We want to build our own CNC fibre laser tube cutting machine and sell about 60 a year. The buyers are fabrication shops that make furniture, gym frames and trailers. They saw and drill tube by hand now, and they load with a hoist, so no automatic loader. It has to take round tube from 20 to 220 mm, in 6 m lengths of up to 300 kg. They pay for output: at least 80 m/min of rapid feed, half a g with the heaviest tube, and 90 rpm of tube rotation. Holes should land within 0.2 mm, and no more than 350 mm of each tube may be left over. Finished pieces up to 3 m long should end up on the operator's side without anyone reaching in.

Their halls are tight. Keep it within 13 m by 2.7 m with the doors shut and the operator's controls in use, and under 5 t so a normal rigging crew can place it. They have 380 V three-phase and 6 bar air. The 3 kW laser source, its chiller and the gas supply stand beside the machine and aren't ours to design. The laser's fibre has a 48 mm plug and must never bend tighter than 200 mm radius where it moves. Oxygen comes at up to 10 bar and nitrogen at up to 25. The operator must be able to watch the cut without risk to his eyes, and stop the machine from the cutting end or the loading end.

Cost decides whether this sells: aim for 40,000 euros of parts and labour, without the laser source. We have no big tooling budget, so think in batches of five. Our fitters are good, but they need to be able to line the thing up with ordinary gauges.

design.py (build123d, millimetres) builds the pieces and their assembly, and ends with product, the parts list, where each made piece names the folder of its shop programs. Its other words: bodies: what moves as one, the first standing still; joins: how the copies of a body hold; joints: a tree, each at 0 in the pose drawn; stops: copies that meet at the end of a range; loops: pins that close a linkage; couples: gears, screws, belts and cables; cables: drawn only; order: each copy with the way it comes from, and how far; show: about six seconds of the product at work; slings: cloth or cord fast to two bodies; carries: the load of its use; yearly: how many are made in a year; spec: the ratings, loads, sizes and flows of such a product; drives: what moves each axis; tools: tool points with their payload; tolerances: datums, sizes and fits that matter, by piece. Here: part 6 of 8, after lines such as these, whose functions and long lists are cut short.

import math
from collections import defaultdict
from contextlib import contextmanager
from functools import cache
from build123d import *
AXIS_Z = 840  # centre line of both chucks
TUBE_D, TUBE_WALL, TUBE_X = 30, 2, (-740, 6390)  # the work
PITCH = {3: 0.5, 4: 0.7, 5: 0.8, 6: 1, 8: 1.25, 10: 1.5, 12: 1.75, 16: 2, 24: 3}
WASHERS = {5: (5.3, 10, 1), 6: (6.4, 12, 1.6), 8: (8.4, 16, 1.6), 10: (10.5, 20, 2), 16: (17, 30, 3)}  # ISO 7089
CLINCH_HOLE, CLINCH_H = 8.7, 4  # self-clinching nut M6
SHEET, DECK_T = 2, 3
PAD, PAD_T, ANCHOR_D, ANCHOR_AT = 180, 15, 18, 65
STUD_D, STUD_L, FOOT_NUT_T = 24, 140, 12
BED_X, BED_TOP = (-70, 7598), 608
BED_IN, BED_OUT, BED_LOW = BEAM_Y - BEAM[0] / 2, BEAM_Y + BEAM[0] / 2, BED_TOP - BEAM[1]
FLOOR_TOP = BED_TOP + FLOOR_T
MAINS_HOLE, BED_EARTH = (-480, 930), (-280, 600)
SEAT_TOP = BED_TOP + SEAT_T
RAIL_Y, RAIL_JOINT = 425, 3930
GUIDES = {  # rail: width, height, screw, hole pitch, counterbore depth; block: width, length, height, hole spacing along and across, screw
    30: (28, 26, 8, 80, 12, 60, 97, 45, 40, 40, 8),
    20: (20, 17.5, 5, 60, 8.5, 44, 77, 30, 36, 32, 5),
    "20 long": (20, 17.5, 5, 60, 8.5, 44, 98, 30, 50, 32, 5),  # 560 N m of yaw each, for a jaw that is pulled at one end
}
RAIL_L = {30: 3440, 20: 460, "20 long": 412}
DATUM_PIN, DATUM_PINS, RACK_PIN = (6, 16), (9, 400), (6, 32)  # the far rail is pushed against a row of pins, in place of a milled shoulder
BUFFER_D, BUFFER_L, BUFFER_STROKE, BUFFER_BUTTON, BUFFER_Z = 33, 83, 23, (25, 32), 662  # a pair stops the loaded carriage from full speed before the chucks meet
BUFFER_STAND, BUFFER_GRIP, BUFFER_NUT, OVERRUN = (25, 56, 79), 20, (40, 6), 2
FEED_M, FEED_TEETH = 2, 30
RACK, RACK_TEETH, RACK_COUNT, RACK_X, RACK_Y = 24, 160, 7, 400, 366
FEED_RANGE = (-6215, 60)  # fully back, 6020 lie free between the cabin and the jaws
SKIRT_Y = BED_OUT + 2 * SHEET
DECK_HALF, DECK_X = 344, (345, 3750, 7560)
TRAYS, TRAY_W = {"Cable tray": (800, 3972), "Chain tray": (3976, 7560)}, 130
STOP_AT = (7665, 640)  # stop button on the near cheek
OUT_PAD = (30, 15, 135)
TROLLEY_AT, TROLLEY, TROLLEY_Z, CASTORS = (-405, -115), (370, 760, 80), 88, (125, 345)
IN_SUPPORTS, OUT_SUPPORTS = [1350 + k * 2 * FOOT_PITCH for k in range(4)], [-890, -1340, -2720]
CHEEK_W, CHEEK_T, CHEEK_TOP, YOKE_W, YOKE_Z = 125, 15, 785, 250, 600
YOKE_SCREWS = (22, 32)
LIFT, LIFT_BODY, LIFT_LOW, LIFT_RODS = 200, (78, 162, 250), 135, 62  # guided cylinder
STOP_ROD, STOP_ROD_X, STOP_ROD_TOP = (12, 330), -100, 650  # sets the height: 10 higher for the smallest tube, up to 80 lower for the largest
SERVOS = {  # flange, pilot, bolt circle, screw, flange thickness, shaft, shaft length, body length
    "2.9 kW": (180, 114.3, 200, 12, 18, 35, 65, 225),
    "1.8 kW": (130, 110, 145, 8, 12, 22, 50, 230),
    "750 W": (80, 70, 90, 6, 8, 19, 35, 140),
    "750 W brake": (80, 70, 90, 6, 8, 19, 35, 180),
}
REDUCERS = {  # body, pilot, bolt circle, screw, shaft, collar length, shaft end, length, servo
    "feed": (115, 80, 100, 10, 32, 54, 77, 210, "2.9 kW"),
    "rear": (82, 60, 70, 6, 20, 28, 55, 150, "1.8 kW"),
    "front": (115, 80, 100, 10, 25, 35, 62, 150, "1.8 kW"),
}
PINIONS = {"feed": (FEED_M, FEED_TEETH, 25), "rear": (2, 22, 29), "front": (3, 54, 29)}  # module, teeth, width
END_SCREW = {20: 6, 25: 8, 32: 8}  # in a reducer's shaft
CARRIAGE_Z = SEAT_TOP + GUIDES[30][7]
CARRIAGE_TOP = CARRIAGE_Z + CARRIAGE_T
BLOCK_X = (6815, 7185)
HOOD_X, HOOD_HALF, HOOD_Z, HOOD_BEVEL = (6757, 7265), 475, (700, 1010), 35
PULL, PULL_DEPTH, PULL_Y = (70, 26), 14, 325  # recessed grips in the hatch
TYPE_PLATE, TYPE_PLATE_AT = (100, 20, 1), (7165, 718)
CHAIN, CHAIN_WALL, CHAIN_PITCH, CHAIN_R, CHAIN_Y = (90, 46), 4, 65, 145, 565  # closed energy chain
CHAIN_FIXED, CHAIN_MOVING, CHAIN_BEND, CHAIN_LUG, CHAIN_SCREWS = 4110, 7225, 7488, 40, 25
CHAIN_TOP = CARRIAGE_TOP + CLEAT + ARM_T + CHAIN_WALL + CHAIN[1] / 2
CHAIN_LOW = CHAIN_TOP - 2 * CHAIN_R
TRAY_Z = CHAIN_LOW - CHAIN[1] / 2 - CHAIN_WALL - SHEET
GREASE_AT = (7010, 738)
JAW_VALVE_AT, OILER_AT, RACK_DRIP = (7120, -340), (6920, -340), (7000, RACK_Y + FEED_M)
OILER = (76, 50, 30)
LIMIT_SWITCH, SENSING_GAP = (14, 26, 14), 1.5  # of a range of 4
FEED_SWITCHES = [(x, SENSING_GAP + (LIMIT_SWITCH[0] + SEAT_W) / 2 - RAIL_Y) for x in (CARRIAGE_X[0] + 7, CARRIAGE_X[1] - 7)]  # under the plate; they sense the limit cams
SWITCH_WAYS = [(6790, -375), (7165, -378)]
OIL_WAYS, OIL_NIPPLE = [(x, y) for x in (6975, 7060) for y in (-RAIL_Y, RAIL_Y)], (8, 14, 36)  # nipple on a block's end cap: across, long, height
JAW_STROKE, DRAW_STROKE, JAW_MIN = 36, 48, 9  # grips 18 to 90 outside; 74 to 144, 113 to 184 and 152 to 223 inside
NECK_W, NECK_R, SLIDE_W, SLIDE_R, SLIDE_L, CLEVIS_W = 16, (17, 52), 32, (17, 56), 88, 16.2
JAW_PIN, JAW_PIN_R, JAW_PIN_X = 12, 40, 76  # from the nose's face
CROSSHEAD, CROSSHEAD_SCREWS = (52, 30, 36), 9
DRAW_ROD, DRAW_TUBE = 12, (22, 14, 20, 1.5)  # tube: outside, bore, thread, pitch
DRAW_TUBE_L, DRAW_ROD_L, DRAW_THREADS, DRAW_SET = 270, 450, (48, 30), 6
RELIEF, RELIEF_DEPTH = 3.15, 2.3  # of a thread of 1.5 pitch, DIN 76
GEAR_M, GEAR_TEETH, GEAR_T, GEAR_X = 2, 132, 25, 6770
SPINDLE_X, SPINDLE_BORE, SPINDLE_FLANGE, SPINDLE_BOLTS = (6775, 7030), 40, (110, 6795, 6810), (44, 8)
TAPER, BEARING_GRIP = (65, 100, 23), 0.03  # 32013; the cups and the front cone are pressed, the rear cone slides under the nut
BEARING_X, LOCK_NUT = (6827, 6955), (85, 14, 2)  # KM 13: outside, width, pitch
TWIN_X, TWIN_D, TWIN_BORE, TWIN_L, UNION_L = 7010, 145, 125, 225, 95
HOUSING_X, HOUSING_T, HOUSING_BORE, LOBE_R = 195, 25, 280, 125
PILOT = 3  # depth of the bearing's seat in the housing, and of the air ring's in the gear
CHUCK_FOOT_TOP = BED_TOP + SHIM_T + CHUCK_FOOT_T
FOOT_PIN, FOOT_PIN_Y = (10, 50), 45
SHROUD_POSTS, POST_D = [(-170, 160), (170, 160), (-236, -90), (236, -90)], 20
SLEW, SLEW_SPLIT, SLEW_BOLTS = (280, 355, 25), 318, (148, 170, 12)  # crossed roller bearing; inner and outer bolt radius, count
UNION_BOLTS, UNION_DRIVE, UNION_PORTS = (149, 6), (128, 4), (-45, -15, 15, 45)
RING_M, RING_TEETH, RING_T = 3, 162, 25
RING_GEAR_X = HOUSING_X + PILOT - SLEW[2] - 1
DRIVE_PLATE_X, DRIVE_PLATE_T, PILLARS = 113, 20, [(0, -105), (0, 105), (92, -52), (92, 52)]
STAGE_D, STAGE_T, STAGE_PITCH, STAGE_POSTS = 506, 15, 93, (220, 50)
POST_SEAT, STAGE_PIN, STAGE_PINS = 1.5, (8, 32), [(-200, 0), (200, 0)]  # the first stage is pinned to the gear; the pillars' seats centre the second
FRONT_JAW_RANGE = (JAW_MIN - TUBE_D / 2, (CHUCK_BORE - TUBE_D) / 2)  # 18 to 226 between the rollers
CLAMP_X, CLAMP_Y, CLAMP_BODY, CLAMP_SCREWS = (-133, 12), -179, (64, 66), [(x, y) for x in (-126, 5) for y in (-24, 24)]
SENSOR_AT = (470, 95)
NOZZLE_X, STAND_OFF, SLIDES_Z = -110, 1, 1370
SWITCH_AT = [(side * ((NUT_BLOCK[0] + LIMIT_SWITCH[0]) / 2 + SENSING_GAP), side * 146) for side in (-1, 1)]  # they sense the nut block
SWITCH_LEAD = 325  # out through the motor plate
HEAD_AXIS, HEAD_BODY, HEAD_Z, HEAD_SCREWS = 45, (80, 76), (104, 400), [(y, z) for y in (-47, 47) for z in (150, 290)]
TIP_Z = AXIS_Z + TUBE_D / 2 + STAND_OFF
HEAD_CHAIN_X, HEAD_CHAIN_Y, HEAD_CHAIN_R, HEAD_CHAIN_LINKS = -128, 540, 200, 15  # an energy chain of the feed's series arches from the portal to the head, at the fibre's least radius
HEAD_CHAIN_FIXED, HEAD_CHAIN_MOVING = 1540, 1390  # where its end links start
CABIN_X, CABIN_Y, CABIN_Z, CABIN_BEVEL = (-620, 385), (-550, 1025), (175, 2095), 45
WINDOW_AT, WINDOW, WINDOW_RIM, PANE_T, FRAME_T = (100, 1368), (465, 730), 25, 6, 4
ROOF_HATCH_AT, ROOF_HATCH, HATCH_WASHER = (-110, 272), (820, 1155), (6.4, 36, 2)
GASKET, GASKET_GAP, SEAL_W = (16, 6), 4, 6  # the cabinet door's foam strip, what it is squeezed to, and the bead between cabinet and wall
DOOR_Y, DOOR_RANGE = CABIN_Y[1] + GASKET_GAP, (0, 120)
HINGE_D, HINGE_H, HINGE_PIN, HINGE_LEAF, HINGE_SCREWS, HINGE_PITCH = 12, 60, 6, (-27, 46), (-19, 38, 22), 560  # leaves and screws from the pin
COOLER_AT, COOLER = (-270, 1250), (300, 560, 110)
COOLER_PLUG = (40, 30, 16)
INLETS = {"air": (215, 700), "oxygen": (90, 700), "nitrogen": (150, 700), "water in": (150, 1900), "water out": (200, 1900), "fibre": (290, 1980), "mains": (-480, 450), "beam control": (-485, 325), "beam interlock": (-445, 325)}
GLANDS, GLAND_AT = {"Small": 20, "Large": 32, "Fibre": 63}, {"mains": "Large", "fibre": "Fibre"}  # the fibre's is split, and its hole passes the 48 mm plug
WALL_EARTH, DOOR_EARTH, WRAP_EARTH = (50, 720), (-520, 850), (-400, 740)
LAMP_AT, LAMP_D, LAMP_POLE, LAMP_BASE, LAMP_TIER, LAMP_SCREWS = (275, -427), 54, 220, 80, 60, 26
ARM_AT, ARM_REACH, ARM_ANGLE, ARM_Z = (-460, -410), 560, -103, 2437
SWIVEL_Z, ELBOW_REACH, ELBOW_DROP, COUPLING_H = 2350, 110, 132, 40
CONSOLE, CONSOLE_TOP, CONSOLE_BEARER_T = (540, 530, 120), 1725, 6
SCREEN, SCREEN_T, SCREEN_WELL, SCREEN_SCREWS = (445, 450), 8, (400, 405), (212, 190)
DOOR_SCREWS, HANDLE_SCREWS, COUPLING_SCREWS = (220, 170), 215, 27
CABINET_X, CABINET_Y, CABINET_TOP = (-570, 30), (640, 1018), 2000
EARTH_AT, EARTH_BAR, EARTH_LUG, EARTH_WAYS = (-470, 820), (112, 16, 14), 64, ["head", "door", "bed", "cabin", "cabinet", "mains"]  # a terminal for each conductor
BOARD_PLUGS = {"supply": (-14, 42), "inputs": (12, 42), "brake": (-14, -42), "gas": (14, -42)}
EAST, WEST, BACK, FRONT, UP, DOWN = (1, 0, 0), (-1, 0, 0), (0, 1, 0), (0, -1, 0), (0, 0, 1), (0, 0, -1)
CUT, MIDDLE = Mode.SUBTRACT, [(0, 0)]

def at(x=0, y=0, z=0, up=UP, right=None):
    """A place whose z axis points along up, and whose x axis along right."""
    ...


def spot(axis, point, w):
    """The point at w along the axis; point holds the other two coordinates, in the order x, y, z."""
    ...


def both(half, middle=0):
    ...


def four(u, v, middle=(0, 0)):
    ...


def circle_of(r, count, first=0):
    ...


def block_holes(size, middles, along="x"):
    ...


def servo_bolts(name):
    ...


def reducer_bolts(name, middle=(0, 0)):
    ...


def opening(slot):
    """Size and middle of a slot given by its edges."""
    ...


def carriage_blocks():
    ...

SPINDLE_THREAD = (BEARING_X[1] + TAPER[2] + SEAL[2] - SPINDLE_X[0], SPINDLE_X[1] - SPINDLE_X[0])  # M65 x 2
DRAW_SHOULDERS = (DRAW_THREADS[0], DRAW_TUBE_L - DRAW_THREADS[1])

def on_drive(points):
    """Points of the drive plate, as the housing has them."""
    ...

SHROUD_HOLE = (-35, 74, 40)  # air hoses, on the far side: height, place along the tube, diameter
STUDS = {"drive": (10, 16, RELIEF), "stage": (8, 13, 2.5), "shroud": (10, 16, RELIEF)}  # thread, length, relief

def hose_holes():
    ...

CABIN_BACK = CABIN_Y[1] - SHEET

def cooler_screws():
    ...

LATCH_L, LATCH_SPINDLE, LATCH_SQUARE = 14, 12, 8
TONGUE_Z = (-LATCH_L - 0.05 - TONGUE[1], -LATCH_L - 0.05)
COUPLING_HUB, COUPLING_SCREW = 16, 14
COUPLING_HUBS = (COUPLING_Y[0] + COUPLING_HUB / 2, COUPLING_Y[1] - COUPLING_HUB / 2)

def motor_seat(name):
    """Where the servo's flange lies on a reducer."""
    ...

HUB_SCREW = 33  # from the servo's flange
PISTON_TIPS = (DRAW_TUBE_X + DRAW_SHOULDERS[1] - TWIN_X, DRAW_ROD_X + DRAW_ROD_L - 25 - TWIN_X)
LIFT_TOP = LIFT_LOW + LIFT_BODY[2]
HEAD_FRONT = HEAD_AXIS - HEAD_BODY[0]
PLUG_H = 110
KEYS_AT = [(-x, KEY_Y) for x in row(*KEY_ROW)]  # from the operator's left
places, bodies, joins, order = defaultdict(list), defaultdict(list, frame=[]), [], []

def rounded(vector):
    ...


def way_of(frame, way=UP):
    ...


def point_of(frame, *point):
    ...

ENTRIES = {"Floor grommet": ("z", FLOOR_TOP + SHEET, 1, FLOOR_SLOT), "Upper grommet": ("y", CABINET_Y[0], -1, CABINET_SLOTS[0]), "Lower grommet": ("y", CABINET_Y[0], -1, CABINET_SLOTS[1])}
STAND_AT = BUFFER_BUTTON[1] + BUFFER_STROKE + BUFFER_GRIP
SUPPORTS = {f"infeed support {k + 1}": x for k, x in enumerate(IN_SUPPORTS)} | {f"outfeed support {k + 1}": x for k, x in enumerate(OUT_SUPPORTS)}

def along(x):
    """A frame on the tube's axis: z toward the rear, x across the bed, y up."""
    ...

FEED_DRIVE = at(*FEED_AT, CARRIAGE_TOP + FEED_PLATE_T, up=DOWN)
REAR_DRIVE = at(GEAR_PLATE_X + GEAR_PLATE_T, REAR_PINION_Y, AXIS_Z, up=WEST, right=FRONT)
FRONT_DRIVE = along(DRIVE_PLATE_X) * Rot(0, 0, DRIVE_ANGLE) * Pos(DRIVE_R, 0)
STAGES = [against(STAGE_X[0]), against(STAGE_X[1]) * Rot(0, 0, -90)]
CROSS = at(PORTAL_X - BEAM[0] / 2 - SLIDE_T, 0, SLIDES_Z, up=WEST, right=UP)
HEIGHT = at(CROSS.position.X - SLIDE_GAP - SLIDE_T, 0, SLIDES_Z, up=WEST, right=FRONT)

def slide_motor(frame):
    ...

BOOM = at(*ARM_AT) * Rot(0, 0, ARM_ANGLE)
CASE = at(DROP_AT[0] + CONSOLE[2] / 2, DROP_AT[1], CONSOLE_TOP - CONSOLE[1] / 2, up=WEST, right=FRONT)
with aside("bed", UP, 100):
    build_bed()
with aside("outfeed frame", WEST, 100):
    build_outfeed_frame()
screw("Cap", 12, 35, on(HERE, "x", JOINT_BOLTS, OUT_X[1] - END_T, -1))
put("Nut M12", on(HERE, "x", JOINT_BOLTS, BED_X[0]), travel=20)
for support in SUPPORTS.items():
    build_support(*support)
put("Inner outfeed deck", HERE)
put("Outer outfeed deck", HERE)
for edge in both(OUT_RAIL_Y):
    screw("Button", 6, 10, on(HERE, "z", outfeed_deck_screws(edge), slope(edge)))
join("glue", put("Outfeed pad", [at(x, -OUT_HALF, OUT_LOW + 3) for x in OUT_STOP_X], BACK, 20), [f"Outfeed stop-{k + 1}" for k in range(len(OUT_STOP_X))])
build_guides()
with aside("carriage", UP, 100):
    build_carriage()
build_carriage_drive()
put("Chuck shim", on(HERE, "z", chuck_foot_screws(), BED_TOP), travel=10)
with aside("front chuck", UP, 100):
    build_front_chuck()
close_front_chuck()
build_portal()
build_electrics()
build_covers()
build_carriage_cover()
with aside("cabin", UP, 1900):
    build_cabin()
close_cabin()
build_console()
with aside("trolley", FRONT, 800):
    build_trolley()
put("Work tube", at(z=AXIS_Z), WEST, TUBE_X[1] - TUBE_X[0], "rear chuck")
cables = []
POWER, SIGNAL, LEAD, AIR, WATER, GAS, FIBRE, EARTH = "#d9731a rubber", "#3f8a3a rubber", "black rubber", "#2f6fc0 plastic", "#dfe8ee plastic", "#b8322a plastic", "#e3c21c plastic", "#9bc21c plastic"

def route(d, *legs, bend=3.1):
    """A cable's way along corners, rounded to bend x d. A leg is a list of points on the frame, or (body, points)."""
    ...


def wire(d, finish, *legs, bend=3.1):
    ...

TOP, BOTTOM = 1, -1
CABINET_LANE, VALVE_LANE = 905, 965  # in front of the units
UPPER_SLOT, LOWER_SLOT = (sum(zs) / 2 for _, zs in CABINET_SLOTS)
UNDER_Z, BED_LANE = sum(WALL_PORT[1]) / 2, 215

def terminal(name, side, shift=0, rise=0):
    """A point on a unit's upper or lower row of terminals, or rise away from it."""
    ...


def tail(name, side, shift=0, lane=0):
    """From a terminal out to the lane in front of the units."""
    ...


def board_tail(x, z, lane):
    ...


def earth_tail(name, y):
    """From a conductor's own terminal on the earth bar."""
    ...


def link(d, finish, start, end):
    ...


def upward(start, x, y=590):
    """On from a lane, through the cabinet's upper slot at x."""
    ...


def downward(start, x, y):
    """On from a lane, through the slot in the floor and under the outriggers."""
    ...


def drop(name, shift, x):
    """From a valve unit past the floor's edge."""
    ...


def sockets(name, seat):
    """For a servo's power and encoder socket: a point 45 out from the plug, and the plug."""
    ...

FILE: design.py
def wire_cabinet():
    x, z = INLETS["mains"]
    end = terminal("Main breaker", BOTTOM)
    wire(18, LEAD, [(x, CABIN_Y[1] + 110, z), (*MAINS_HOLE, z), (*MAINS_HOLE, 790), (end[0], MAINS_HOLE[1], 790), (*end[:2], 790), end])
    link(5, EARTH, tail("Main breaker", BOTTOM, -25), earth_tail("mains", CABINET_LANE))
    for lower, upper in (("Main breaker", "Mains filter"), ("Mains filter", "Contactor")):
        wire(10, LEAD, [terminal(lower, TOP), terminal(upper, BOTTOM)])
    link(10, LEAD, tail("Contactor", TOP), tail("Power fuses", TOP))
    link(6, LEAD, tail("Mains filter", TOP, 22), tail("Auxiliary fuses", TOP))
    stud, hinge = CLINCH_H + WASHERS[6][2] + 6, (DOOR_EARTH[0] - 10, CABIN_BACK - 40)  # the door's leads hang along its hinge
    wire(5, EARTH, earth_tail("bed", 800), [(BED_EARTH[0], 800, LOWER_SLOT), (*BED_EARTH, LOWER_SLOT), (*BED_EARTH, FLOOR_TOP + stud - CLINCH_H)])
    wire(5, EARTH, earth_tail("cabin", 820), [(-40, 820, LOWER_SLOT), (-40, 600, LOWER_SLOT), *[(WALL_EARTH[0], y, WALL_EARTH[1]) for y in (600, CABIN_BACK - stud)]])
    wire(5, EARTH, earth_tail("cabinet", 740), [(WRAP_EARTH[0], y, WRAP_EARTH[1]) for y in (740, CABINET_Y[0] + SHEET + stud)])
    wire(5, EARTH, earth_tail("door", 930), [(hinge[0], 930, 1330), (*hinge, 1330)], ("cabinet door", [(DOOR_EARTH[0], y, DOOR_EARTH[1]) for y in (hinge[1], DOOR_Y - stud)]))
    for inlet, start in (("beam control", tail("Controller", BOTTOM, -45, 20)), ("beam interlock", tail("Safety relay", BOTTOM, 16, 70))):
        x, z = INLETS[inlet]
        wire(8, LEAD, downward(start, x, 735), [(x, CABIN_Y[1] + 110, z)])
    drives_in_line = ["Front chuck drive", "Rear chuck drive", "Feed drive", "Cross drive", "Height drive"]
    for k, name in enumerate(drives_in_line):
        link(8, LEAD, tail("Power fuses", BOTTOM, 9 * k - 18, 9 * k), tail(name, TOP, -16, 9 * k))
    for chain, finish, shift, lane in ((["Controller", "Bus terminal", *drives_in_line, "Height controller"], SIGNAL, 0, 48), (["Safety relay", *drives_in_line], FIBRE, 13, 56)):
        for a, b in zip(chain, chain[1:]):
            link(5, finish, tail(a, TOP, shift + 3, lane), tail(b, TOP, shift - 3, lane))
    link(6, LEAD, tail("Auxiliary fuses", BOTTOM, -12, 64), tail("Power supply", BOTTOM, 0, 64))
    wire(6, LEAD, tail("Auxiliary fuses", BOTTOM, 12, 72), [(*hinge, 1750)], ("cabinet door", [(*hinge, COOLER_AT[1]), *[(COOLER_AT[0], y, COOLER_AT[1]) for y in (hinge[1], DOOR_Y + SHEET - COOLER_PLUG[2] / 2)]]))
    for k, name in enumerate(("Safety relay", "Bus terminal", "Controller", "Height controller")):
        link(5, LEAD, tail("Power supply", TOP, 8 * k - 20, 80), tail(name, BOTTOM, 10, 80))
    link(5, LEAD, tail("Safety relay", BOTTOM, 0, 88), tail("Contactor", BOTTOM, 18, 88))
    link(5, LEAD, tail("Safety relay", TOP, -12, 88), board_tail(*BOARD_PLUGS["supply"], 88))
    link(5, LEAD, tail("Bus terminal", TOP, -45, 64), board_tail(*BOARD_PLUGS["inputs"], 64))
    link(5, LEAD, tail("Height drive", BOTTOM, 0, 96), board_tail(*BOARD_PLUGS["brake"], 96))


def wire_valves():
    for inlet, units, finish in (("air", ["Air regulator", "Booster", "Valve terminal"], AIR), ("nitrogen", ["Nitrogen regulator", "Nitrogen valve"], GAS),
                                 ("oxygen", ["Gas pressure sensor", "Gas regulator", "Proportional valve", "Gas solenoid valve", "Gas changeover"], GAS)):
        (x, z), first = INLETS[inlet], terminal(units[0], BOTTOM)
        wire(10, finish, [(x, CABIN_Y[1] + 110, z), (*first[:2], z), first])
        for lower, upper in zip(units, units[1:]):
            wire(10, finish, [terminal(lower, TOP), terminal(upper, BOTTOM)])
    link(10, GAS, tail("Nitrogen valve", TOP, -8, 30), tail("Gas changeover", BOTTOM, -14, 30))
    link(10, AIR, tail("Air regulator", BOTTOM, -14, 20), tail("Dump valve", TOP, -10, 20))
    for k, name in enumerate(("Air regulator", "Valve terminal", "Gas pressure sensor", "Proportional valve", "Lubricator", "Gas solenoid valve", "Nitrogen valve", "Dump valve")):
        start = board_tail(*BOARD_PLUGS["gas"], 0) if k == 5 else tail("Safety relay", TOP, -6, 6 * k) if k > 5 else tail("Bus terminal", TOP, 10 + 6 * k, 6 * k)
        end = tail(name, TOP, 12, 6 * k - 15)
        wire(5, LEAD, upward(start, -135 + 9 * k, 600 - 6 * k), [(end[0][0], y, UPPER_SLOT - 70) for y in (600 - 6 * k, end[-1][1])], end[::-1])
    for k, (dx, dz) in enumerate(four(6, 6)):
        x, z = HOUSING_X + HOUSING_T + SHROUD_HOLE[1] + dx, AXIS_Z + SHROUD_HOLE[0] + dz
        start = tail("Valve terminal", BOTTOM, (-24, -14, 14, 24)[k], -20 + 9 * k)
        level = start[-1][2] - 70 + dz
        wire(8, AIR, start, [(x, start[-1][1], level), (x, 340 - dz, level), (x, 340 - dz, z), (x, math.sqrt(138**2 - (z - AXIS_Z) ** 2), z)])
    for k, (x, y) in enumerate(hose_holes()):  # on the rotor's side of the air ring
        z, past, over = 12, -197, 54 + 8 * k
        end = [(past, y, z), (past, y, over), (past, -110, over), (-165, CLAMP_Y + 15, over), (CLAMP_X[0], CLAMP_Y + 15, over)] if k < 2 else [(CLAMP_Y - 12, y, z), (CLAMP_Y - 12, y, STAGE_PITCH)]
        wire(6, AIR, ("front chuck", [point_of(STAGES[0], *p) for p in [(x, y, -STAGE_T - RING_T), (x, y, z), *end]]))


def chain_loop(y):
    """From the fixed bracket round the bend."""
    bend = [[CHAIN_BEND + CHAIN_R * math.sin(a), y, CHAIN_TOP - CHAIN_R - CHAIN_R * math.cos(a)] for a in (0, math.pi / 2, math.pi)]
    return [["frame", [CHAIN_FIXED, y, CHAIN_LOW], list(EAST)]] + [["carriage", rounded(p), list(way)] for p, way in zip(bend, (EAST, UP, WEST))]


def wire_carriage():
    for y in both((CHAIN[0] - CHAIN[1]) / 2, CHAIN_Y):
        cables.append({"d": CHAIN[1] - 0.5, "finish": "#1c1c1e plastic", "through": [*chain_loop(y), ["carriage", [CHAIN_MOVING, y, CHAIN_TOP], list(WEST)]]})
    feed, rear = sockets("2.9 kW", FEED_DRIVE * motor_seat("feed")), sockets("1.8 kW", REAR_DRIVE * motor_seat("rear"))
    (valve_x, valve_y), (oil_x, oil_y) = JAW_VALVE_AT, OILER_AT
    runs = [  # diameter, finish, start, and the end on the carriage
        (6, WATER, drop("Lubricator", 0, 370), [(7045, -280, CHAIN_TOP), (oil_x + 15, oil_y, CHAIN_TOP + 10), (oil_x + 15, oil_y, CARRIAGE_TOP + OILER[2])]),
        (10, AIR, drop("Air regulator", 16, 358), [(valve_x - 60, -270, CHAIN_TOP), (valve_x - 30, valve_y + 25, CHAIN_TOP - 15)]),
        (10, POWER, downward(tail("Rear chuck drive", BOTTOM, -15, 12), -255, 705), [(*rear[0][0][:2], CHAIN_TOP), *rear[0]]),
        (8, LEAD, downward(tail("Bus terminal", BOTTOM, -10, 24), -240, 720), [(valve_x, valve_y + 25, CHAIN_TOP)]),
        (12, POWER, downward(tail("Feed drive", BOTTOM, -15, 42), -222, 735), [(*feed[0][0][:2], CHAIN_TOP), *feed[0]]),
        (7, SIGNAL, downward(tail("Rear chuck drive", BOTTOM, 15, 56), -205, 748), [(rear[1][0][0] - 25, -150, CHAIN_TOP), (*rear[1][0][:2], CHAIN_TOP), *rear[1]]),
        (7, SIGNAL, downward(tail("Feed drive", BOTTOM, 15, 66), -200, 700), [(feed[1][0][0] - 55, 260, CHAIN_TOP), (*feed[1][0][:2], CHAIN_TOP), *feed[1]]),
    ]
    for k, (d, finish, start, end) in enumerate(runs):
        y, floor = CHAIN_Y + 11 * (3 - k), TRAY_Z + SHEET + 8
        way = [(start[-1][0], y, UNDER_Z)] if k < 2 else [(start[-1][0] + 110, y, UNDER_Z)]
        way += [(CABIN_X[1] + 60, y, UNDER_Z), (TRAYS["Cable tray"][0] - 80, y, floor), (CHAIN_FIXED - 300, y, floor), (CHAIN_FIXED - 100, y, CHAIN_LOW)]
        way += [(CHAIN_FIXED - 50, y, CHAIN_LOW)]
        leaving = ("carriage", [(CHAIN_MOVING, y, CHAIN_TOP), (7045 + 18 * k, y, CHAIN_TOP), *end])
        cables.append({"d": d, "finish": finish, "through": route(d, start, way) + chain_loop(y) + route(d, leaving)})
    for k in range(4):
        y, z, x = valve_y - 15 + 10 * k, 700 + 8 * k, 7320 - 14 * k
        wire(6, AIR, ("carriage", [(valve_x + 38, y, z), (7225, y, z), (7225, -85, z + 15), (x, -85, z + 15), (x, -85, AXIS_Z), (x, -35, AXIS_Z)]))
    for side, (x, y), hole in zip((1, -1), FEED_SWITCHES, SWITCH_WAYS):
        under, over = CARRIAGE_Z - LIMIT_SWITCH[2] / 2, CARRIAGE_TOP + 40
        wire(4, LEAD, ("carriage", [(x + side * LIMIT_SWITCH[1] / 2, y, under), (*hole, under), (*hole, over), (hole[0], -405, over), (valve_x - side * 20, -405, over), (valve_x - side * 20, valve_y - 25, over)]))
    wire(4, WATER, ("carriage", [(GREASE_AT[0], -HOOD_HALF, GREASE_AT[1]), (GREASE_AT[0], -420, GREASE_AT[1]), (oil_x, oil_y - OILER[1] / 2, CARRIAGE_TOP + 20)]))
    low, high, (left, right) = CARRIAGE_TOP + 7, CARRIAGE_TOP + 14, both(OILER[0] / 2, oil_x)
    oil_ways = [
        [(right, oil_y - 18, high), (OIL_WAYS[0][0], oil_y - 18, high)],
        [(left, oil_y + 18, low), (6789, -300, low), (6789, 200, low), (OIL_WAYS[1][0], 200, high)],
        [(right, oil_y - 10, high), (7030, -370, high)],
        [(right, oil_y + 14, low), (OIL_WAYS[3][0], -300, low), (OIL_WAYS[3][0], 380, high)],
        [(right, oil_y + 21, low), (7040, -290, low), (7040, 320, high)],
    ]
    port, nipple = SEAT_TOP + OIL_NIPPLE[2], GUIDES[30][6] / 2 + OIL_NIPPLE[1]
    ends = [[(*hole, port), (x + math.copysign(nipple, hole[0] - x), y, port)] for hole, (x, y) in zip(OIL_WAYS, carriage_blocks())] + [[(*RACK_DRIP, CARRIAGE_Z)]]
    for way, end in zip(oil_ways, ends):  # to the four blocks' end caps, and a drip on the rack
        wire(4, WATER, ("carriage", [*way, (*end[0][:2], high), *end]))


def head_loop(x, y=0):
    """From the portal's end link over the arch, and down through the head's; y counts toward the inside of the arch."""
    r, far, fixed, moving = HEAD_CHAIN_R, HEAD_CHAIN_Y - y, HEAD_CHAIN_FIXED + CHAIN_PITCH, HEAD_CHAIN_MOVING + CHAIN_PITCH
    legs = HEAD_CHAIN_LINKS * CHAIN_PITCH - math.pi * r - (HEAD_CHAIN_Y - 2 * r)
    arch = (fixed + moving + legs) / 2
    marks = [("frame", far, HEAD_CHAIN_FIXED, UP), ("frame", far, fixed, UP), ("height", r, arch + r - y, FRONT), ("height", y, arch, DOWN), ("height", y, HEAD_CHAIN_MOVING, DOWN)]
    return [[body, rounded((x, v, z)), list(way)] for body, v, z, way in marks]

def wire_cabin():
    for k, (d, finish) in enumerate(((10, POWER), (7, SIGNAL))):
        plug = sockets("1.8 kW", FRONT_DRIVE * motor_seat("front"))[k]
        start, x = tail("Front chuck drive", BOTTOM, 15 - 30 * k), plug[0][0]
        wire(d, finish, start, [(x, CABINET_LANE, LOWER_SLOT), (x, 560, LOWER_SLOT), (x, 560, plug[0][2] + 60)], plug[1:])
        plug = sockets("750 W", slide_motor(CROSS))[k]
        wire(8 - k, finish, upward(tail("Cross drive", BOTTOM, 30 * k - 15, 10 * k), -150 - 12 * k, 590 - 9 * k), [(plug[0][0], 590 - 9 * k, UPPER_SLOT), (*plug[0][:2], UPPER_SLOT)], plug[1:])
        plug = sockets("750 W brake", slide_motor(HEIGHT))[k]
        x = plug[0][0]
        wire(9 - 2 * k, finish, upward(tail("Height drive", BOTTOM, 30 * k - 15, 10 * k), -45 - 12 * k), ("cross", [(x, 200, 2000 - 15 * k), (x, plug[0][1] - 15 + 15 * k, 2000 - 15 * k), (x, plug[0][1] - 15 + 15 * k, plug[0][2]), plug[1]]))
    for k, (x, y) in enumerate(SWITCH_AT):
        side = math.copysign(1, x)
        way = [point_of(CROSS, *p) for p in ((x, y + 13, 7), (x, 470 + 10 * k, 7), (160, 470 + 10 * k, 7))]
        wire(4, LEAD, upward(tail("Bus terminal", TOP, -12 - 6 * k, 40), -175 - 6 * k), [(40, 590, 1800 - 6 * k)], way[::-1])
        way = [point_of(HEIGHT, *p) for p in ((x, y + 13, 7), (x, SWITCH_LEAD, 7), (side * 110, SWITCH_LEAD + 40, 7), (side * 110, 520, 7))]
        wire(4, LEAD, upward(tail("Bus terminal", TOP, -24 - 6 * k, 46), -190 - 6 * k), [(-30, 590, 1950 + 6 * k)], ("cross", [point_of(HEIGHT, -200, 600 + 10 * k, 60), point_of(HEIGHT, side * 110, 600 + 10 * k, 60), *way[::-1]]))
    x, z = INLETS["fibre"]
    head_top = TIP_Z + HEAD_Z[1]
    for lane in both((CHAIN[0] - CHAIN[1]) / 2, HEAD_CHAIN_X):
        cables.append({"d": CHAIN[1] - 0.5, "finish": "#1c1c1e plastic", "through": head_loop(lane)})
    dip, turn, out = 1100, HEAD_CHAIN_FIXED - 100, HEAD_CHAIN_MOVING - 60  # the fibre passes under the portal beam
    start = route(12, [(x, CABIN_Y[1] + 110, z), (x, HEAD_CHAIN_Y, z), (x + 20, HEAD_CHAIN_Y, dip), (NOZZLE_X, HEAD_CHAIN_Y, dip), (NOZZLE_X, HEAD_CHAIN_Y, turn)], bend=17)
    cables.append({"d": 12, "finish": FIBRE, "through": start + head_loop(NOZZLE_X) + [["height", [NOZZLE_X, 0, head_top + PLUG_H], list(DOWN)]]})
    services = [
        (8, WATER, [*[(INLETS["water in"][0], y, INLETS["water in"][1]) for y in (CABIN_Y[1] + 110, 500)], (0, 500, INLETS["water in"][1])], (-22, 31, head_top)),
        (8, WATER, [*[(INLETS["water out"][0], y, INLETS["water out"][1]) for y in (CABIN_Y[1] + 110, 610)], (-20, 610, 1850)], (-22, -31, head_top)),
        (8, GAS, [terminal("Gas changeover", TOP, -8), (*terminal("Gas changeover", TOP, -8)[:2], 1870), (50, 528, 1830)], (22, 31, head_top)),
        (5, LEAD, upward(tail("Height controller", TOP, 30), -215), (22, -31, head_top)),
        (7, SIGNAL, upward(tail("Controller", TOP, 40, 10), -230), (HEAD_FRONT - 15, 0, TIP_Z + 320)),
        (5, EARTH, upward(earth_tail("head", CABINET_LANE + 92), -245), (HEAD_FRONT + 4, 0, head_top)),
    ]
    for d, finish, start, (x, y, z) in services:
        x, lane = NOZZLE_X + x, 0.4 * y
        entering = [(*start[-1][:2], turn), (x, HEAD_CHAIN_Y - lane, turn), (x, HEAD_CHAIN_Y - lane, HEAD_CHAIN_FIXED - CHAIN_LUG)]
        leaving = ("height", [(x, lane, HEAD_CHAIN_MOVING - CHAIN_LUG), (x, lane, out), (x, y, out - 35), (x, y, z)])
        cables.append({"d": d, "finish": finish, "through": route(d, start, entering, bend=5) + head_loop(x, lane) + route(d, leaving, bend=5)})
    roof = CABIN_Z[1]
    wire(6, LEAD, upward(tail("Bus terminal", TOP, -36, 52), -260), [(-30, 590, 1990), (LAMP_AT[0], 450, roof - 25), (LAMP_AT[0], -300, roof - 50), (*LAMP_AT, roof - 50), (*LAMP_AT, roof + 30)])
    ends = [[(*point, z) for z in span] for point, span in (((0, 120), (90, 50)), (KEYS_AT[-1], (90, 40 - SCREEN_T)))]
    for key_at in KEYS_AT[-3:-1]:  # the laser's key switch and the reset button, on further cores of the stop button's cable
        wire(4, LEAD, ("console", [point_of(CASE, *point, z) for point, z in ((KEYS_AT[-1], 40 - SCREEN_T), (KEYS_AT[-1], 60), (key_at, 60), (key_at, 0))]))
    for d, start, side, end in zip((9, 6), (tail("Controller", TOP, -40), tail("Safety relay", BOTTOM, -12, 96)), (-6, 6), ends):
        arm = [point_of(BOOM, x, side, z) for x, z in ((0, ARM_Z), (ARM_REACH, ARM_Z), (ARM_REACH, CONSOLE_TOP + 100))]
        inside = [(side, CONSOLE[1] / 2 - 10, CONSOLE[2] / 2), (side, 215, CONSOLE[2] / 2), *end]
        wire(d, LEAD, upward(start, ARM_AT[0] + side), [point_of(BOOM, 0, side, UPPER_SLOT)], ("console arm", arm), ("console", [point_of(CASE, *p) for p in inside]))
    z = CHUCK_FOOT_TOP + 18
    start = tail("Bus terminal", BOTTOM, 30, 30)
    wire(4, LEAD, start, [(-50, start[-1][1], LOWER_SLOT), (-50, 560, LOWER_SLOT), (-50, 310, z + 20), (400, 310, z), (400, SENSOR_AT[1], z), (SENSOR_AT[0] - 18, SENSOR_AT[1], z)])


def wire_bed():
    side = LIFT_BODY[1] / 2
    for k, (stations, way) in enumerate(((IN_SUPPORTS, 1), (OUT_SUPPORTS, -1))):
        air, bus = drop("Dump valve", 20 * k - 10, 347 + 25 * k), downward(tail("Bus terminal", BOTTOM, -25 - 8 * k, 34), -470 + 12 * k, 720)
        for d, finish, start, z in ((10, AIR, air, UNDER_Z + 12), (6, LEAD, [*bus, (130 + 20 * k, 680, UNDER_Z)], UNDER_Z - 12)):
            start = [*start, (start[-1][0], BED_LANE, z)]
            for x in stations:
                wire(d, finish, start, [(x - 15 * way, BED_LANE, z), (x - 15 * way, side, z)])
                start = [(x + 15 * way, side, z), (x + 15 * way, BED_LANE, z)]
    start, lane, rise = downward(tail("Safety relay", BOTTOM, -6, 104), -440, 700), BED_IN - 20, (DECK_X[2] + BED_X[1]) / 2
    wire(6, LEAD, start, [(100, 660, UNDER_Z), (100, lane, UNDER_Z), (rise, lane, UNDER_Z), (rise, lane, BED_TOP - 30), (rise, -lane, BED_TOP - 30), (rise, -lane, STOP_AT[1]), (STOP_AT[0], -lane, STOP_AT[1]), (STOP_AT[0], 40 - SKIRT_Y, STOP_AT[1])])


for lay in (wire_cabinet, wire_valves, wire_carriage, wire_cabin, wire_bed):
    lay()


# ---------------------------------------------------------------- pieces

FRAME, WHITE, NAVY, GREY, BLACK = "#202124 paint", "#f1f1ee paint", "#434a6e paint", "#6a6b6d paint", "black paint"
MADE = {
    ("mild steel S235", FRAME): [
        "Foot plate", "Bed leg", "Front beam", "Rear beam", "Bed tie", "Cross member", "Chuck bearer", "Bed end plate", "Outrigger", "Cabin floor", "Cabin pad", "Support stub", "Support mount",
        "Near outfeed leg", "Far outfeed leg", "Top rail", "Outfeed stop", "Bottom rail", "Outfeed tie", "Outfeed end plate", "Outfeed rib", "Column flange", "Column", "Portal beam", "Beam cap", "Cross base", "Portal arm", "Head arm",
        "Carriage plate", "Gear plate", "Barrel stand", "Feed motor plate", "Drive plate", "Chuck housing", "Gusset", "Chain arm", "Rail seat", "Master seat", "Rack seat", "Buffer stand", "Limit cam", "Chute"],
    ("mild steel S235", "blackened steel"): ["Striker", "Cleat", "Union stay", "Driven jaw bar", "Following jaw bar", "Roller bracket", "Rail riser"],
    ("mild steel S235", GREY): ["Support cheek", "Support yoke", "Stop lug", "Chuck foot", "Fume duct", "Duct flange"],
    ("mild steel S235", WHITE): ["Long post", "Hinge post", "Door rib", "Short post", "Leg post", "Roof bearer", "Cabin foot", "Door tab", "Console bearer", "Arm post", "Arm boom", "Arm drop"],
    ("steel DC01", WHITE): [
        "Front deck", "Rear deck", "Rail cover", "Tail panel", "Near tail cheek", "Far tail cheek", "Tail top", "Carriage hood", "Hood front", "Hood back", "End box", "Hood hatch",
        "Inner outfeed deck", "Outer outfeed deck", "Cabin hood", "Infeed wall", "Outfeed wall", "Far wall", "Cabinet door", "Valve door", "Roof hatch", "Console case", "Console door", "Cabinet wrap", "Cabinet lid", "Gland plate"],
    ("steel DC01", NAVY): ["Bed skirt", "Near outfeed skirt", "Far outfeed skirt", "Outfeed end panel"],
    ("steel DC01", BLACK): ["Rail end guard", "Bellows plate", "Window frame", "Cable tray", "Chain tray", "Pinion guard"],
    ("steel DC01", GREY): ["Chuck shroud", "Shroud face", "Guard face", "Guard band"],
    ("steel DC01", FRAME): ["Hopper", "Hopper side"],
    ("steel DC01", "#c9c9c7 paint"): ["Scrap tray"],
    ("steel DC01", "zinc steel"): ["Mounting panel", "Valve panel"],
    ("stainless steel 304", "stainless steel"): ["Dust face", "Dust band", "Chuck shim"],
    ("aluminium 6061-T6", "aluminium"): ["Support wheel", "Stage plate", "Height base", "Head plate", "Nut block", "Slide motor plate"],
    ("steel C45", "blackened steel"): ["Barrel", "Seal ring", "Chuck face", "Rod crosshead", "Tube crosshead", "Draw tube", "Support axle", "Sync rack", "Sync stud"],
    ("steel C45", "steel"): ["Chuck nose", "Ring gear", "Spindle gear"],
    ("free-cutting steel 11SMnPb30", "zinc steel"): ["Drive pillar", "Stage pillar", "Shroud pillar"],
    ("alloy steel 42CrMo4", "steel"): ["Spindle", "Feed pinion", "Rear pinion", "Front pinion", "Sync pinion", "Jaw slide", "Rear jaw", "Short wedge", "Long wedge"],
    ("bearing steel 100Cr6", "steel"): ["Jaw roller", "Wedge roller"],
    ("hardened shaft steel", "steel"): ["Roller pin"],
    ("FR4", "green"): ["Interface board"],
}
pieces = {name: {"folder": name.lower().replace(" ", "_"), "material": material, "finish": finish} for (material, finish), names in MADE.items() for name in names}


def threads(d, axis, points, start, end, male=False, pitch=None):
    return [{"male": male, "d": d, "pitch": pitch or PITCH[d], "from": rounded(spot(axis, p, start)), "to": rounded(spot(axis, p, end))} for p in points]


def buy(piece, name, finish, grams, tapped=(), material="steel"):
    pieces[piece] = {"bought": name, "finish": finish, "material": material, "grams": grams} | ({"threads": list(tapped)} if tapped else {})


for name, (d, length, relief) in STUDS.items():
    pieces[f"{name.capitalize()} pillar"]["threads"] = threads(d, "z", MIDDLE, -length, -relief, True)
pieces["Spindle"]["threads"] = threads(TAPER[0], "z", MIDDLE, *SPINDLE_THREAD, True, LOCK_NUT[2])
pieces["Draw tube"]["threads"] = [t for span in ((0, DRAW_SHOULDERS[0] - RELIEF), (DRAW_SHOULDERS[1] + RELIEF, DRAW_TUBE_L)) for t in threads(DRAW_TUBE[2], "z", MIDDLE, *span, True, DRAW_TUBE[3])]
pieces["Tube crosshead"]["threads"] = threads(DRAW_TUBE[2], "z", MIDDLE, *both(CROSSHEAD[2] / 2), False, DRAW_TUBE[3])
pieces["Chuck housing"]["threads"] = threads(10, "z", on_drive(PILLARS) + SHROUD_POSTS, 0, HOUSING_T)
pieces["Stage plate"]["threads"] = threads(STUDS["stage"][0], "z", four(*STAGE_POSTS), -STAGE_T, -POST_SEAT)

STANDARDS = {"Cap": "ISO4762", "Button": "ISO7380", "Sunk": "ISO10642", "Set": "ISO4026"}
for name in places:
    kind, _, size = name.partition(" screw ")
    if kind in STANDARDS:
        pieces[name] = {"bought": f"{STANDARDS[kind]} {size}"}
pieces |= {name: {"bought": standard} for name, standard in {
    "Foot nut": f"ISO4035 M{STUD_D}", "Draw rod": f"ROD M{DRAW_ROD}x{DRAW_ROD_L}", "Nut M10": "ISO4032 M10", "Nut M12": "ISO4032 M12", "Stop nut": "ISO4032 M12",
    "Rod lock nut": f"ISO4035 M{DRAW_ROD}", "Tube lock nut": f"ISO4035 M{DRAW_TUBE[2]}x{DRAW_TUBE[3]}", "Clinch nut": "CLINCH M6",
    "Datum pin": "ISO2338 {}x{}".format(*DATUM_PIN), "Rack pin": "ISO2338 {}x{}".format(*RACK_PIN), "Stage pin": "ISO2338 {}x{}".format(*STAGE_PIN), "Foot pin": "ISO2338 {}x{}".format(*FOOT_PIN),
    "Stop rod": "ROD M{}x{}".format(*STOP_ROD)}.items()}
pieces |= {f"Washer M{d}": {"bought": f"ISO7089 M{d}"} for d in WASHERS}
buy("Levelling foot", "levelling foot M24, swivel stud on a 180 anchor plate", "blackened steel", 4250, threads(STUD_D, "z", MIDDLE, PAD_T + FOOT_NUT_T, STUD_L, True))
buy("Keeper pin", "hardened dowel pin ISO 8734, 6 x 36", "steel", 8)
buy("Jaw pin", f"hardened dowel pin ISO 8734, {JAW_PIN} x {SLIDE_W}", "steel", 28)
buy("Grease nipple", "flush grease nipple DIN 3405, M6", "zinc steel", 2, threads(6, "z", MIDDLE, 0, -6, True))
buy("Rack spacer", "spacer sleeve 5.3 x 10 x 7", "zinc steel", 3)
for piece, (*_, slot) in ENTRIES.items():
    long, wide = opening(slot)[0]
    buy(piece, f"split snap-in cable entry plate {long} x {wide} with strain relief, IP54, flame retardant", "black rubber", round(0.012 * long * wide), material="rubber EPDM")
buy("Port grommet", "rubber edge grommet strip, 300 long", "black rubber", 6, material="rubber EPDM")
buy("Outfeed pad", "self-adhesive rubber buffer strip {} x {} x {}, flame retardant".format(*OUT_PAD), "black rubber", 73, material="rubber EPDM")
buy("Cabinet seal", "bead of silicone sealant", "grey rubber", 130, material="silicone")
buy("Door gasket", "self-adhesive EPDM foam strip {} x {}".format(*GASKET), "black rubber", 55, material="foam")
for piece, grams in (("Fixed leaf", 90), ("Moving leaf", 110)):
    buy(piece, f"screw-on cabinet hinge {HINGE_H}, opens {DOOR_RANGE[1]} degrees to its stop, 1000 N", "blackened steel", grams)
LATCH = "quarter-turn latch with double-bit insert and detent, 22 mm, IP65"
buy("Latch body", LATCH, "chrome", 40, threads(22, "z", MIDDLE, 0, -LATCH_L, True, 1), "zinc")
buy("Latch spindle", LATCH, "chrome", 15, threads(5, "z", MIDDLE, TONGUE_Z[0], TONGUE_Z[0] + 10), "zinc")
buy("Latch tongue", "cranked cam for an 8 mm square", "zinc steel", 28)
buy("Earth bar", f"earth bar with {len(EARTH_WAYS)} self-locking screw terminals to 10 mm2", "brass", 200, material="brass")
buy("Hatch pull", "press-in recessed pull {} x {}".format(*PULL), "#6a6b6d plastic", 14, material="ABS")
buy("Hatch washer", "wide washer {} x {} x {}".format(*HATCH_WASHER), "blackened steel", 15)
buy("Type plate", "self-adhesive type plate {} x {}".format(*TYPE_PLATE), "aluminium", 5, material="aluminium")
buy("Large washer M10", "large washer ISO 7093, 10.5 x 30 x 2.5", "zinc steel", 12)
for shaft in END_SCREW:
    buy(f"Shaft washer {shaft}", f"shaft end washer for a {shaft} mm shaft", "blackened steel", shaft - 10)
buy("Board spacer", "spacer sleeve 3.2 x 6 x 10", "brass", 2, material="brass")
buy("Spindle nut", "lock nut KM 13, M65 x 2, self-locking", "steel", 230, threads(TAPER[0], "z", MIDDLE, 0, LOCK_NUT[1], pitch=LOCK_NUT[2]))
buy("Lip seal", "radial shaft seal DIN 3760, 75 x 100 x 10", "black rubber", 55, material="rubber NBR")
buy("Needle bearing", "drawn cup needle bearing HK 1210", "steel", 5)
buy("Taper cone", "taper roller bearing 32013", "steel", 400)
buy("Taper cup", "taper roller bearing 32013", "steel", 230)
for piece, side in (("Slew inner ring", -1), ("Slew outer ring", 1)):
    low = min(side, 0)
    buy(piece, "sealed crossed roller bearing 280 x 355 x 25", "steel", 3100 + 200 * side, threads(8, "z", circle_of(SLEW_BOLTS[side > 0], SLEW_BOLTS[2], 15), low, low + SLEW[2]))
for label, size, rail_grams, block_grams in (("Feed", 30, 15400, 880), ("Slide", 20, 1020, 300), ("Jaw", "20 long", 900, 400)):
    top, d = GUIDES[size][7], GUIDES[size][10]
    buy(f"{label} rail", f"linear guide rail size {size} x {RAIL_L[size]}", "steel", rail_grams)
    buy(f"{label} block", f"preloaded linear guide block size {size} x {GUIDES[size][6]} with wipers", "steel", block_grams, threads(d, "z", block_holes(size, MIDDLE), top, top - 1.6 * d))
buy("Feed rack", "hardened and ground rack, module 2, 24 x 24 x 1005", "blackened steel", 4100)
buy("Buffer", f"hydraulic safety shock absorber M{BUFFER_D} x 1.5, stroke {BUFFER_STROKE}, 500 J", "blackened steel", 510, threads(BUFFER_D, "z", MIDDLE, BUFFER_GRIP - STAND_AT, BUFFER_GRIP - STAND_AT - BUFFER_L, True, 1.5))
buy("Buffer nut", f"lock ring M{BUFFER_D} x 1.5", "blackened steel", 20, threads(BUFFER_D, "z", MIDDLE, 0, BUFFER_NUT[1], pitch=1.5))
BALL_SCREW = "ball screw 20 x 10 with nut, end buffers and BK 15 thrust support"
for piece, grams in (("Ball screw", 950), ("Ball nut", 330), ("Fixed support", 600)):
    buy(piece, BALL_SCREW, "steel", grams)
buy("Screw buffer", BALL_SCREW, "#c9a23a plastic", 11, material="TPU")
buy("Free support", "BF 15 bearing block", "blackened steel", 400)
for slide in ("Cross", "Height"):
    buy(f"{slide} bellows", f"spark-proof folding bellows for a {slide.lower()} slide of 250 travel", "#1c1c1e fabric", 350, material="fabric")
buy("Coupling", "clamping disc coupling 12 / 19, 10 N m", "aluminium", 160, threads(4, "y", [(-COUPLING_SCREW, z) for z in COUPLING_HUBS], 0.75, 12), "aluminium")
for label, servo, rating, grams in (
        ("Feed", "2.9 kW", "AC servo motor 400 V 2.9 kW, 18.6 N m, absolute encoder", 13500), ("Chuck", "1.8 kW", "AC servo motor 400 V 1.8 kW, 5.7 N m, absolute encoder", 7800),
        ("Cross", "750 W", "AC servo motor 400 V 750 W, 2.4 N m, absolute encoder", 2400), ("Height", "750 W brake", "AC servo motor 400 V 750 W, 2.4 N m, absolute encoder, 24 V brake", 3100)):
    buy(f"{label} servo", rating, BLACK, 0.75 * grams, material="aluminium")
    buy(f"{label} rotor", rating, "steel", 0.25 * grams)
for name, rating, grams in (("feed", "right-angle planetary reducer 5:1, size 120, 3 arc-min", 12000), ("rear", "planetary reducer 5:1, size 80, 3 arc-min", 4000), ("front", "planetary reducer 10:1, size 120, 3 arc-min", 7500)):
    title, (_, _, _, d, shaft, _, end, _, servo) = name.capitalize(), REDUCERS[name]
    seat = motor_seat(name)
    motor_taps = [{"male": False, "d": SERVOS[servo][3], "pitch": PITCH[SERVOS[servo][3]], "from": point_of(seat, *p, 0), "to": point_of(seat, *p, 25)} for p in servo_bolts(servo)]
    buy(f"{title} reducer", rating, "aluminium", 0.7 * grams, threads(d, "z", reducer_bolts(name), 0, -2 * d) + motor_taps)
    buy(f"{title} reducer input", rating, "steel", 0.08 * grams, threads(6, "x", [(0, HUB_SCREW)], SERVOS[servo][5] / 2 + 3, SERVOS[servo][5] / 2 + 10))
    buy(f"{title} reducer output", rating, "steel", 0.22 * grams, threads(END_SCREW[shaft], "z", MIDDLE, end, end - 20))
TWIN = f"rotating twin-piston air cylinder {TWIN_BORE} x {DRAW_STROKE}, pistons keyed against turning, with check valves and rotary union, 10 bar"
buy("Twin cylinder", TWIN, "aluminium", 5600, threads(TAPER[0], "z", MIDDLE, 0, SPINDLE_X[1] - TWIN_X, pitch=LOCK_NUT[2]), "aluminium")
buy("Outer piston", TWIN, "steel", 1400, threads(DRAW_TUBE[2], "z", MIDDLE, PISTON_TIPS[0], PISTON_TIPS[0] + DRAW_THREADS[1] + 3, pitch=DRAW_TUBE[3]))
buy("Inner piston", TWIN, "steel", 1100, threads(DRAW_ROD, "z", MIDDLE, PISTON_TIPS[1], PISTON_TIPS[1] + 30))
buy("Rotary union", TWIN, "aluminium", 750, material="aluminium")
buy("Air ring stator", "hollow rotary air union, 4 passages, bore 226, 10 bar", "aluminium", 4600, material="aluminium")
buy("Air ring rotor", "hollow rotary air union, 4 passages, bore 226, 10 bar", "steel", 9500, threads(5, "z", circle_of(*UNION_DRIVE, 60), PILOT, -12))
buy("Jaw cylinder", "compact air cylinder 50 x 105 with check valves, 10 bar", "aluminium", 950, material="aluminium")
buy("Jaw piston", "compact air cylinder 50 x 105 with check valves, 10 bar", "steel", 280, threads(6, "x", MIDDLE, 0, -14))
LIFTER = "guided air cylinder 63 x 210 with rod lock, position sensor and 24 V 2 W valve, 10 bar"
buy("Lift cylinder", LIFTER, "aluminium", 6200, material="aluminium")
buy("Lift ram", LIFTER, "steel", 4400, threads(10, "z", four(*YOKE_SCREWS), YOKE_Z, LIFT_TOP + LIFT))
buy("Castor fork", "swivel castor 60, M10 stem", "zinc steel", 150, threads(10, "z", MIDDLE, TROLLEY_Z, TROLLEY_Z + 16, True))
buy("Castor wheel", "swivel castor 60, M10 stem", "#303030 plastic", 60, material="PA6")
for piece, finish, grams in (("Head body", "aluminium", 2600), ("Focus lens", "aluminium", 90), ("Window drawer", "#303030 paint", 80), ("Sensing cone", "stainless steel", 300), ("Ceramic ring", "white", 20), ("Fibre plug", "stainless steel", 330)):  # 3 kW of light passes through it; its motor takes 24 W
    buy(piece, "autofocus laser cutting head 3 kW, QBH, water cooled, 24 V focus motor", finish, grams, threads(8, "z", MIDDLE, 19, 28, pitch=0.75) if piece == "Ceramic ring" else (), "aluminium")
buy("Nozzle", "copper cutting nozzle M8, bore 1.5", "copper", 10, threads(8, "z", MIDDLE, 19, 25, True, 0.75), "copper")
buy("Arm base", "support arm base flange, series 50", GREY, 750, material="aluminium")
buy("Arm elbow", "support arm elbow, series 50", GREY, 1300, material="aluminium")
buy("Swivel socket", "support arm swivel elbow with friction bush (torque hinge), series 50", GREY, 700, material="aluminium")
buy("Swivel head", "support arm swivel elbow with friction bush (torque hinge), series 50", GREY, 1400, material="aluminium")
buy("Coupling socket", "support arm housing coupling with friction bush (torque hinge), series 50", GREY, 700, material="aluminium")
buy("Coupling flange", "support arm housing coupling with friction bush (torque hinge), series 50", GREY, 380, threads(6, "z", four(COUPLING_SCREWS, COUPLING_SCREWS), -COUPLING_H, 14 - COUPLING_H), "aluminium")
buy("Screen", "touch screen operator panel 21 inch with 4 keys, key switch and reset button, 24 V 40 W", "#141614 plastic", 6500, threads(4, "z", four(*SCREEN_SCREWS), 0, -6.5), "aluminium")
buy("Handle", "tubular handle 430, M6", WHITE, 260, threads(6, "z", [(0, y) for y in both(HANDLE_SCREWS)], 0, 14), "aluminium")
for piece, finish, grams in (("Lamp stand", "#b9b9b9 plastic", 260), ("Red lamp", "#8c1020 plastic", 50), ("Amber lamp", "#b8962e plastic", 50), ("Green lamp", "#3d7a1e plastic", 50)):
    buy(piece, "three-tier LED stack light on a pole, 24 V 3 W", finish, grams, material="PC")
buy("Stop button", "emergency stop button 22 mm, two NC contacts, 24 V 2 A", "#c0281e plastic", 60, threads(22, "z", MIDDLE, 0, -14, True, 1), "PA6")
SWITCH_HANDLE = "door-coupling rotary handle with detent, 22 mm, which locks the door while it is on"
buy("Switch plate", SWITCH_HANDLE, "#e3c21c plastic", 50, material="PA6")
buy("Switch handle", SWITCH_HANDLE, "#c0281e plastic", 50, material="PA6")
buy("Cable bush", "rubber cable grommet 8 x 14", "black rubber", 2, material="rubber CR")
buy("Window pane", f"certified laser safety window {WINDOW[0]} x {WINDOW[1]} x {PANE_T}, OD 6+ at 1030 to 1100 nm, EN 60825-4, cut and drilled to order", "#5f9e1a clear", 2400, material="acrylic")
buy("Panel nut", "fixing nut M22 x 1", "black plastic", 4, threads(22, "z", MIDDLE, 0, 6, pitch=1), "PA6")
for size, d in GLANDS.items():
    buy(f"{size} gland", "split " * (size == "Fibre") + f"cable gland M{d} x 1.5", "nickel", 2 * d, threads(d, "z", MIDDLE, 0, -12, True, 1.5), "brass")
    buy(f"{size} gland nut", f"gland lock nut M{d} x 1.5", "nickel", d / 2, threads(d, "z", MIDDLE, 0, 5, pitch=1.5), "brass")
for piece, rating, finish, grams in (
        ("Feed drive", "EtherCAT servo drive 400 V 3 kW, 12 A, 30 A peak, safe torque off", "#38393c plastic", 3600),
        ("Rear chuck drive", "EtherCAT servo drive 400 V 2 kW, 8 A, 20 A peak, safe torque off", "#38393c plastic", 3100),
        ("Front chuck drive", "EtherCAT servo drive 400 V 2 kW, 8 A, 20 A peak, safe torque off", "#38393c plastic", 3100),
        ("Cross drive", "EtherCAT servo drive 400 V 1 kW, 3.5 A, 9 A peak, safe torque off", "#38393c plastic", 1600),
        ("Height drive", "EtherCAT servo drive 400 V 1 kW, 3.5 A, 9 A peak, safe torque off, brake output", "#38393c plastic", 1600),
        ("Main breaker", "main switch and circuit breaker with extension shaft, 3 poles, 400 V 32 A", "#d8d8d2 plastic", 900),
        ("Mains filter", "three-phase mains filter 400 V 36 A", "aluminium", 1500),
        ("Contactor", "contactor 400 V 32 A, coil 24 V 5 W", "#d8d8d2 plastic", 550),
        ("Power fuses", "fuse holder, 3 poles, 400 V, with 20 A fuses", "#d8d8d2 plastic", 220),
        ("Auxiliary fuses", "fuse holder, 3 poles, 400 V, with 6 A fuses", "#d8d8d2 plastic", 220),
        ("Safety relay", "two-channel safety relay with off delay and monitored reset, 24 V 3 W", "#e3c21c plastic", 280),
        ("Power supply", "switching power supply 400 V to 24 V 10 A", "aluminium", 1000),
        ("Bus terminal", "EtherCAT terminal block, 32 inputs and 32 outputs, 24 V 4 W", "#d8d8d2 plastic", 450),
        ("Controller", "industrial PC with tube cutting control, 24 V 45 W", "#38393c paint", 2200),
        ("Height controller", "capacitive height controller 24 V 8 W", "aluminium", 700),
        ("Air regulator", "air filter regulator with pressure switch, 10 bar", "#d8d8d2 paint", 650),
        ("Booster", "air pressure booster 2:1 with regulator, set to 10 bar", "aluminium", 850),
        ("Dump valve", "3/2 safety dump and soft-start valve, 24 V 2 W, 10 bar", "#e3c21c plastic", 380),
        ("Nitrogen regulator", "nitrogen pressure regulator 25 bar", "brass", 700),
        ("Nitrogen valve", "nitrogen solenoid valve 30 bar, 24 V 7 W", "brass", 400),
        ("Gas changeover", "gas changeover block with two check valves, 30 bar, cleaned for oxygen", "brass", 450),
        ("Valve terminal", "solenoid valve terminal, 2 x 5/3 valves and 2 supply ports, 24 V 4 W, 10 bar", "aluminium", 1100),
        ("Gas pressure sensor", "oxygen pressure sensor 10 bar, 24 V 1 W", "#d8d8d2 plastic", 90),
        ("Gas regulator", "oxygen pressure regulator 10 bar", "#38393c paint", 400),
        ("Proportional valve", "proportional oxygen valve 10 bar, 24 V 3 W", "#d8d8d2 plastic", 380),
        ("Gas solenoid valve", "oxygen solenoid valve 10 bar, 24 V 7 W", "brass", 350),
        ("Lubricator", "automatic oil lubricator 1 l, 24 V 20 W", "#d8d8d2 plastic", 1800),
        ("Jaw valve", "solenoid valve block, 2 x 5/3 valves, 24 V 4 W, 10 bar", "aluminium", 480),
        ("Oil distributor", "metering oil distributor, 5 outlets", "brass", 400),
        ("Tube sensor", "photoelectric sensor 24 V 1 W", "#d8d8d2 plastic", 50),
        ("Limit switch", "inductive limit switch, 4 mm on all metals, 24 V 0.3 W", "#e3c21c plastic", 20)):
    buy(piece, rating, finish, grams, material="PC-ABS V0")
buy("Grease block", "lubrication manifold with 4 nipples", "zinc steel", 220, threads(5, "z", [(x, 0) for x in both(36)], 0, 11))
buy("Cooler", "cabinet air conditioner 400 V 300 W with thermostat", WHITE, 17000, threads(6, "y", cooler_screws(), 0, 14))
buy("Chain bracket", "end bracket of a closed energy chain 90 x 46, R145 or R200, with snap-open lid and strain relief", "#1c1c1e plastic", 115, material="PA6-GF30")
buy("Work tube", f"steel tube {TUBE_D} x {TUBE_WALL}", "steel", 9800)
pieces["Work tube"]["prop"] = True


# ---------------------------------------------------------------- motion

joints, couples, loops, drives = [], [], [], []


def joint(name, kind, base, frame, way=UP, **more):
    """The joint, and the body that it moves, have one name."""
    joints.append({"name": name, "type": kind, "on": base, "moves": name, "at": point_of(frame), "axis": way_of(frame, way), **more})


def drive(name, fixed, moving, rated, peak, speed, **more):
    drives.append({"joint": name, "by": [fixed, moving], "rated": rated, "peak": peak, "speed": speed, **more})


joint("carriage", "slide", "frame", at(BLOCK_X[0], RAIL_Y, CARRIAGE_Z), EAST, range=FEED_RANGE, after={name: -LIFT for name in SUPPORTS if "infeed" in name} | {f"front jaw {k}": FRONT_JAW_RANGE[1] for k in (1, 3)})
joint("rear chuck", "hinge", "carriage", along(BEARING_X[0]))
joint("front chuck", "hinge", "frame", along(RING_GEAR_X))  # the controller keeps both chucks in step
for name, frame, base, ratio in (("feed", FEED_DRIVE, "carriage", 5), ("rear", REAR_DRIVE, "carriage", 5), ("front", FRONT_DRIVE, "frame", 10)):
    title = name.capitalize()
    joint(f"{name} pinion", "hinge", base, frame)
    joint(f"{name} motor", "hinge", base, frame * motor_seat(name))
    couples.append({"follows": f"{name} motor", "drive": f"{name} pinion", "ratio": ratio, "between": [f"{title} reducer input-1", f"{title} reducer output-1"], "unit": True})
couples += [
    {"follows": "feed pinion", "drive": "carriage", "ratio": -360 / (math.pi * FEED_M * FEED_TEETH), "between": ["Feed pinion-1", f"Feed rack-{RACK_COUNT}"]},
    {"follows": "rear pinion", "drive": "rear chuck", "ratio": GEAR_TEETH / PINIONS["rear"][1], "between": ["Rear pinion-1", "Spindle gear-1"]},
    {"follows": "front pinion", "drive": "front chuck", "ratio": -RING_TEETH / PINIONS["front"][1], "between": ["Front pinion-1", "Ring gear-1"]},
]
drive("carriage", "Feed servo-1", "Feed rotor-1", 2900, 7000, 1500)  # 18.6 and 45 N m x 5 x 0.94 / 30 mm
drive("rear chuck", "Chuck servo-1", "Chuck rotor-1", 160, 475, 600)  # 5.7 and 17 N m x 30 x 0.93
drive("front chuck", "Chuck servo-2", "Chuck rotor-2", 160, 475, 600)
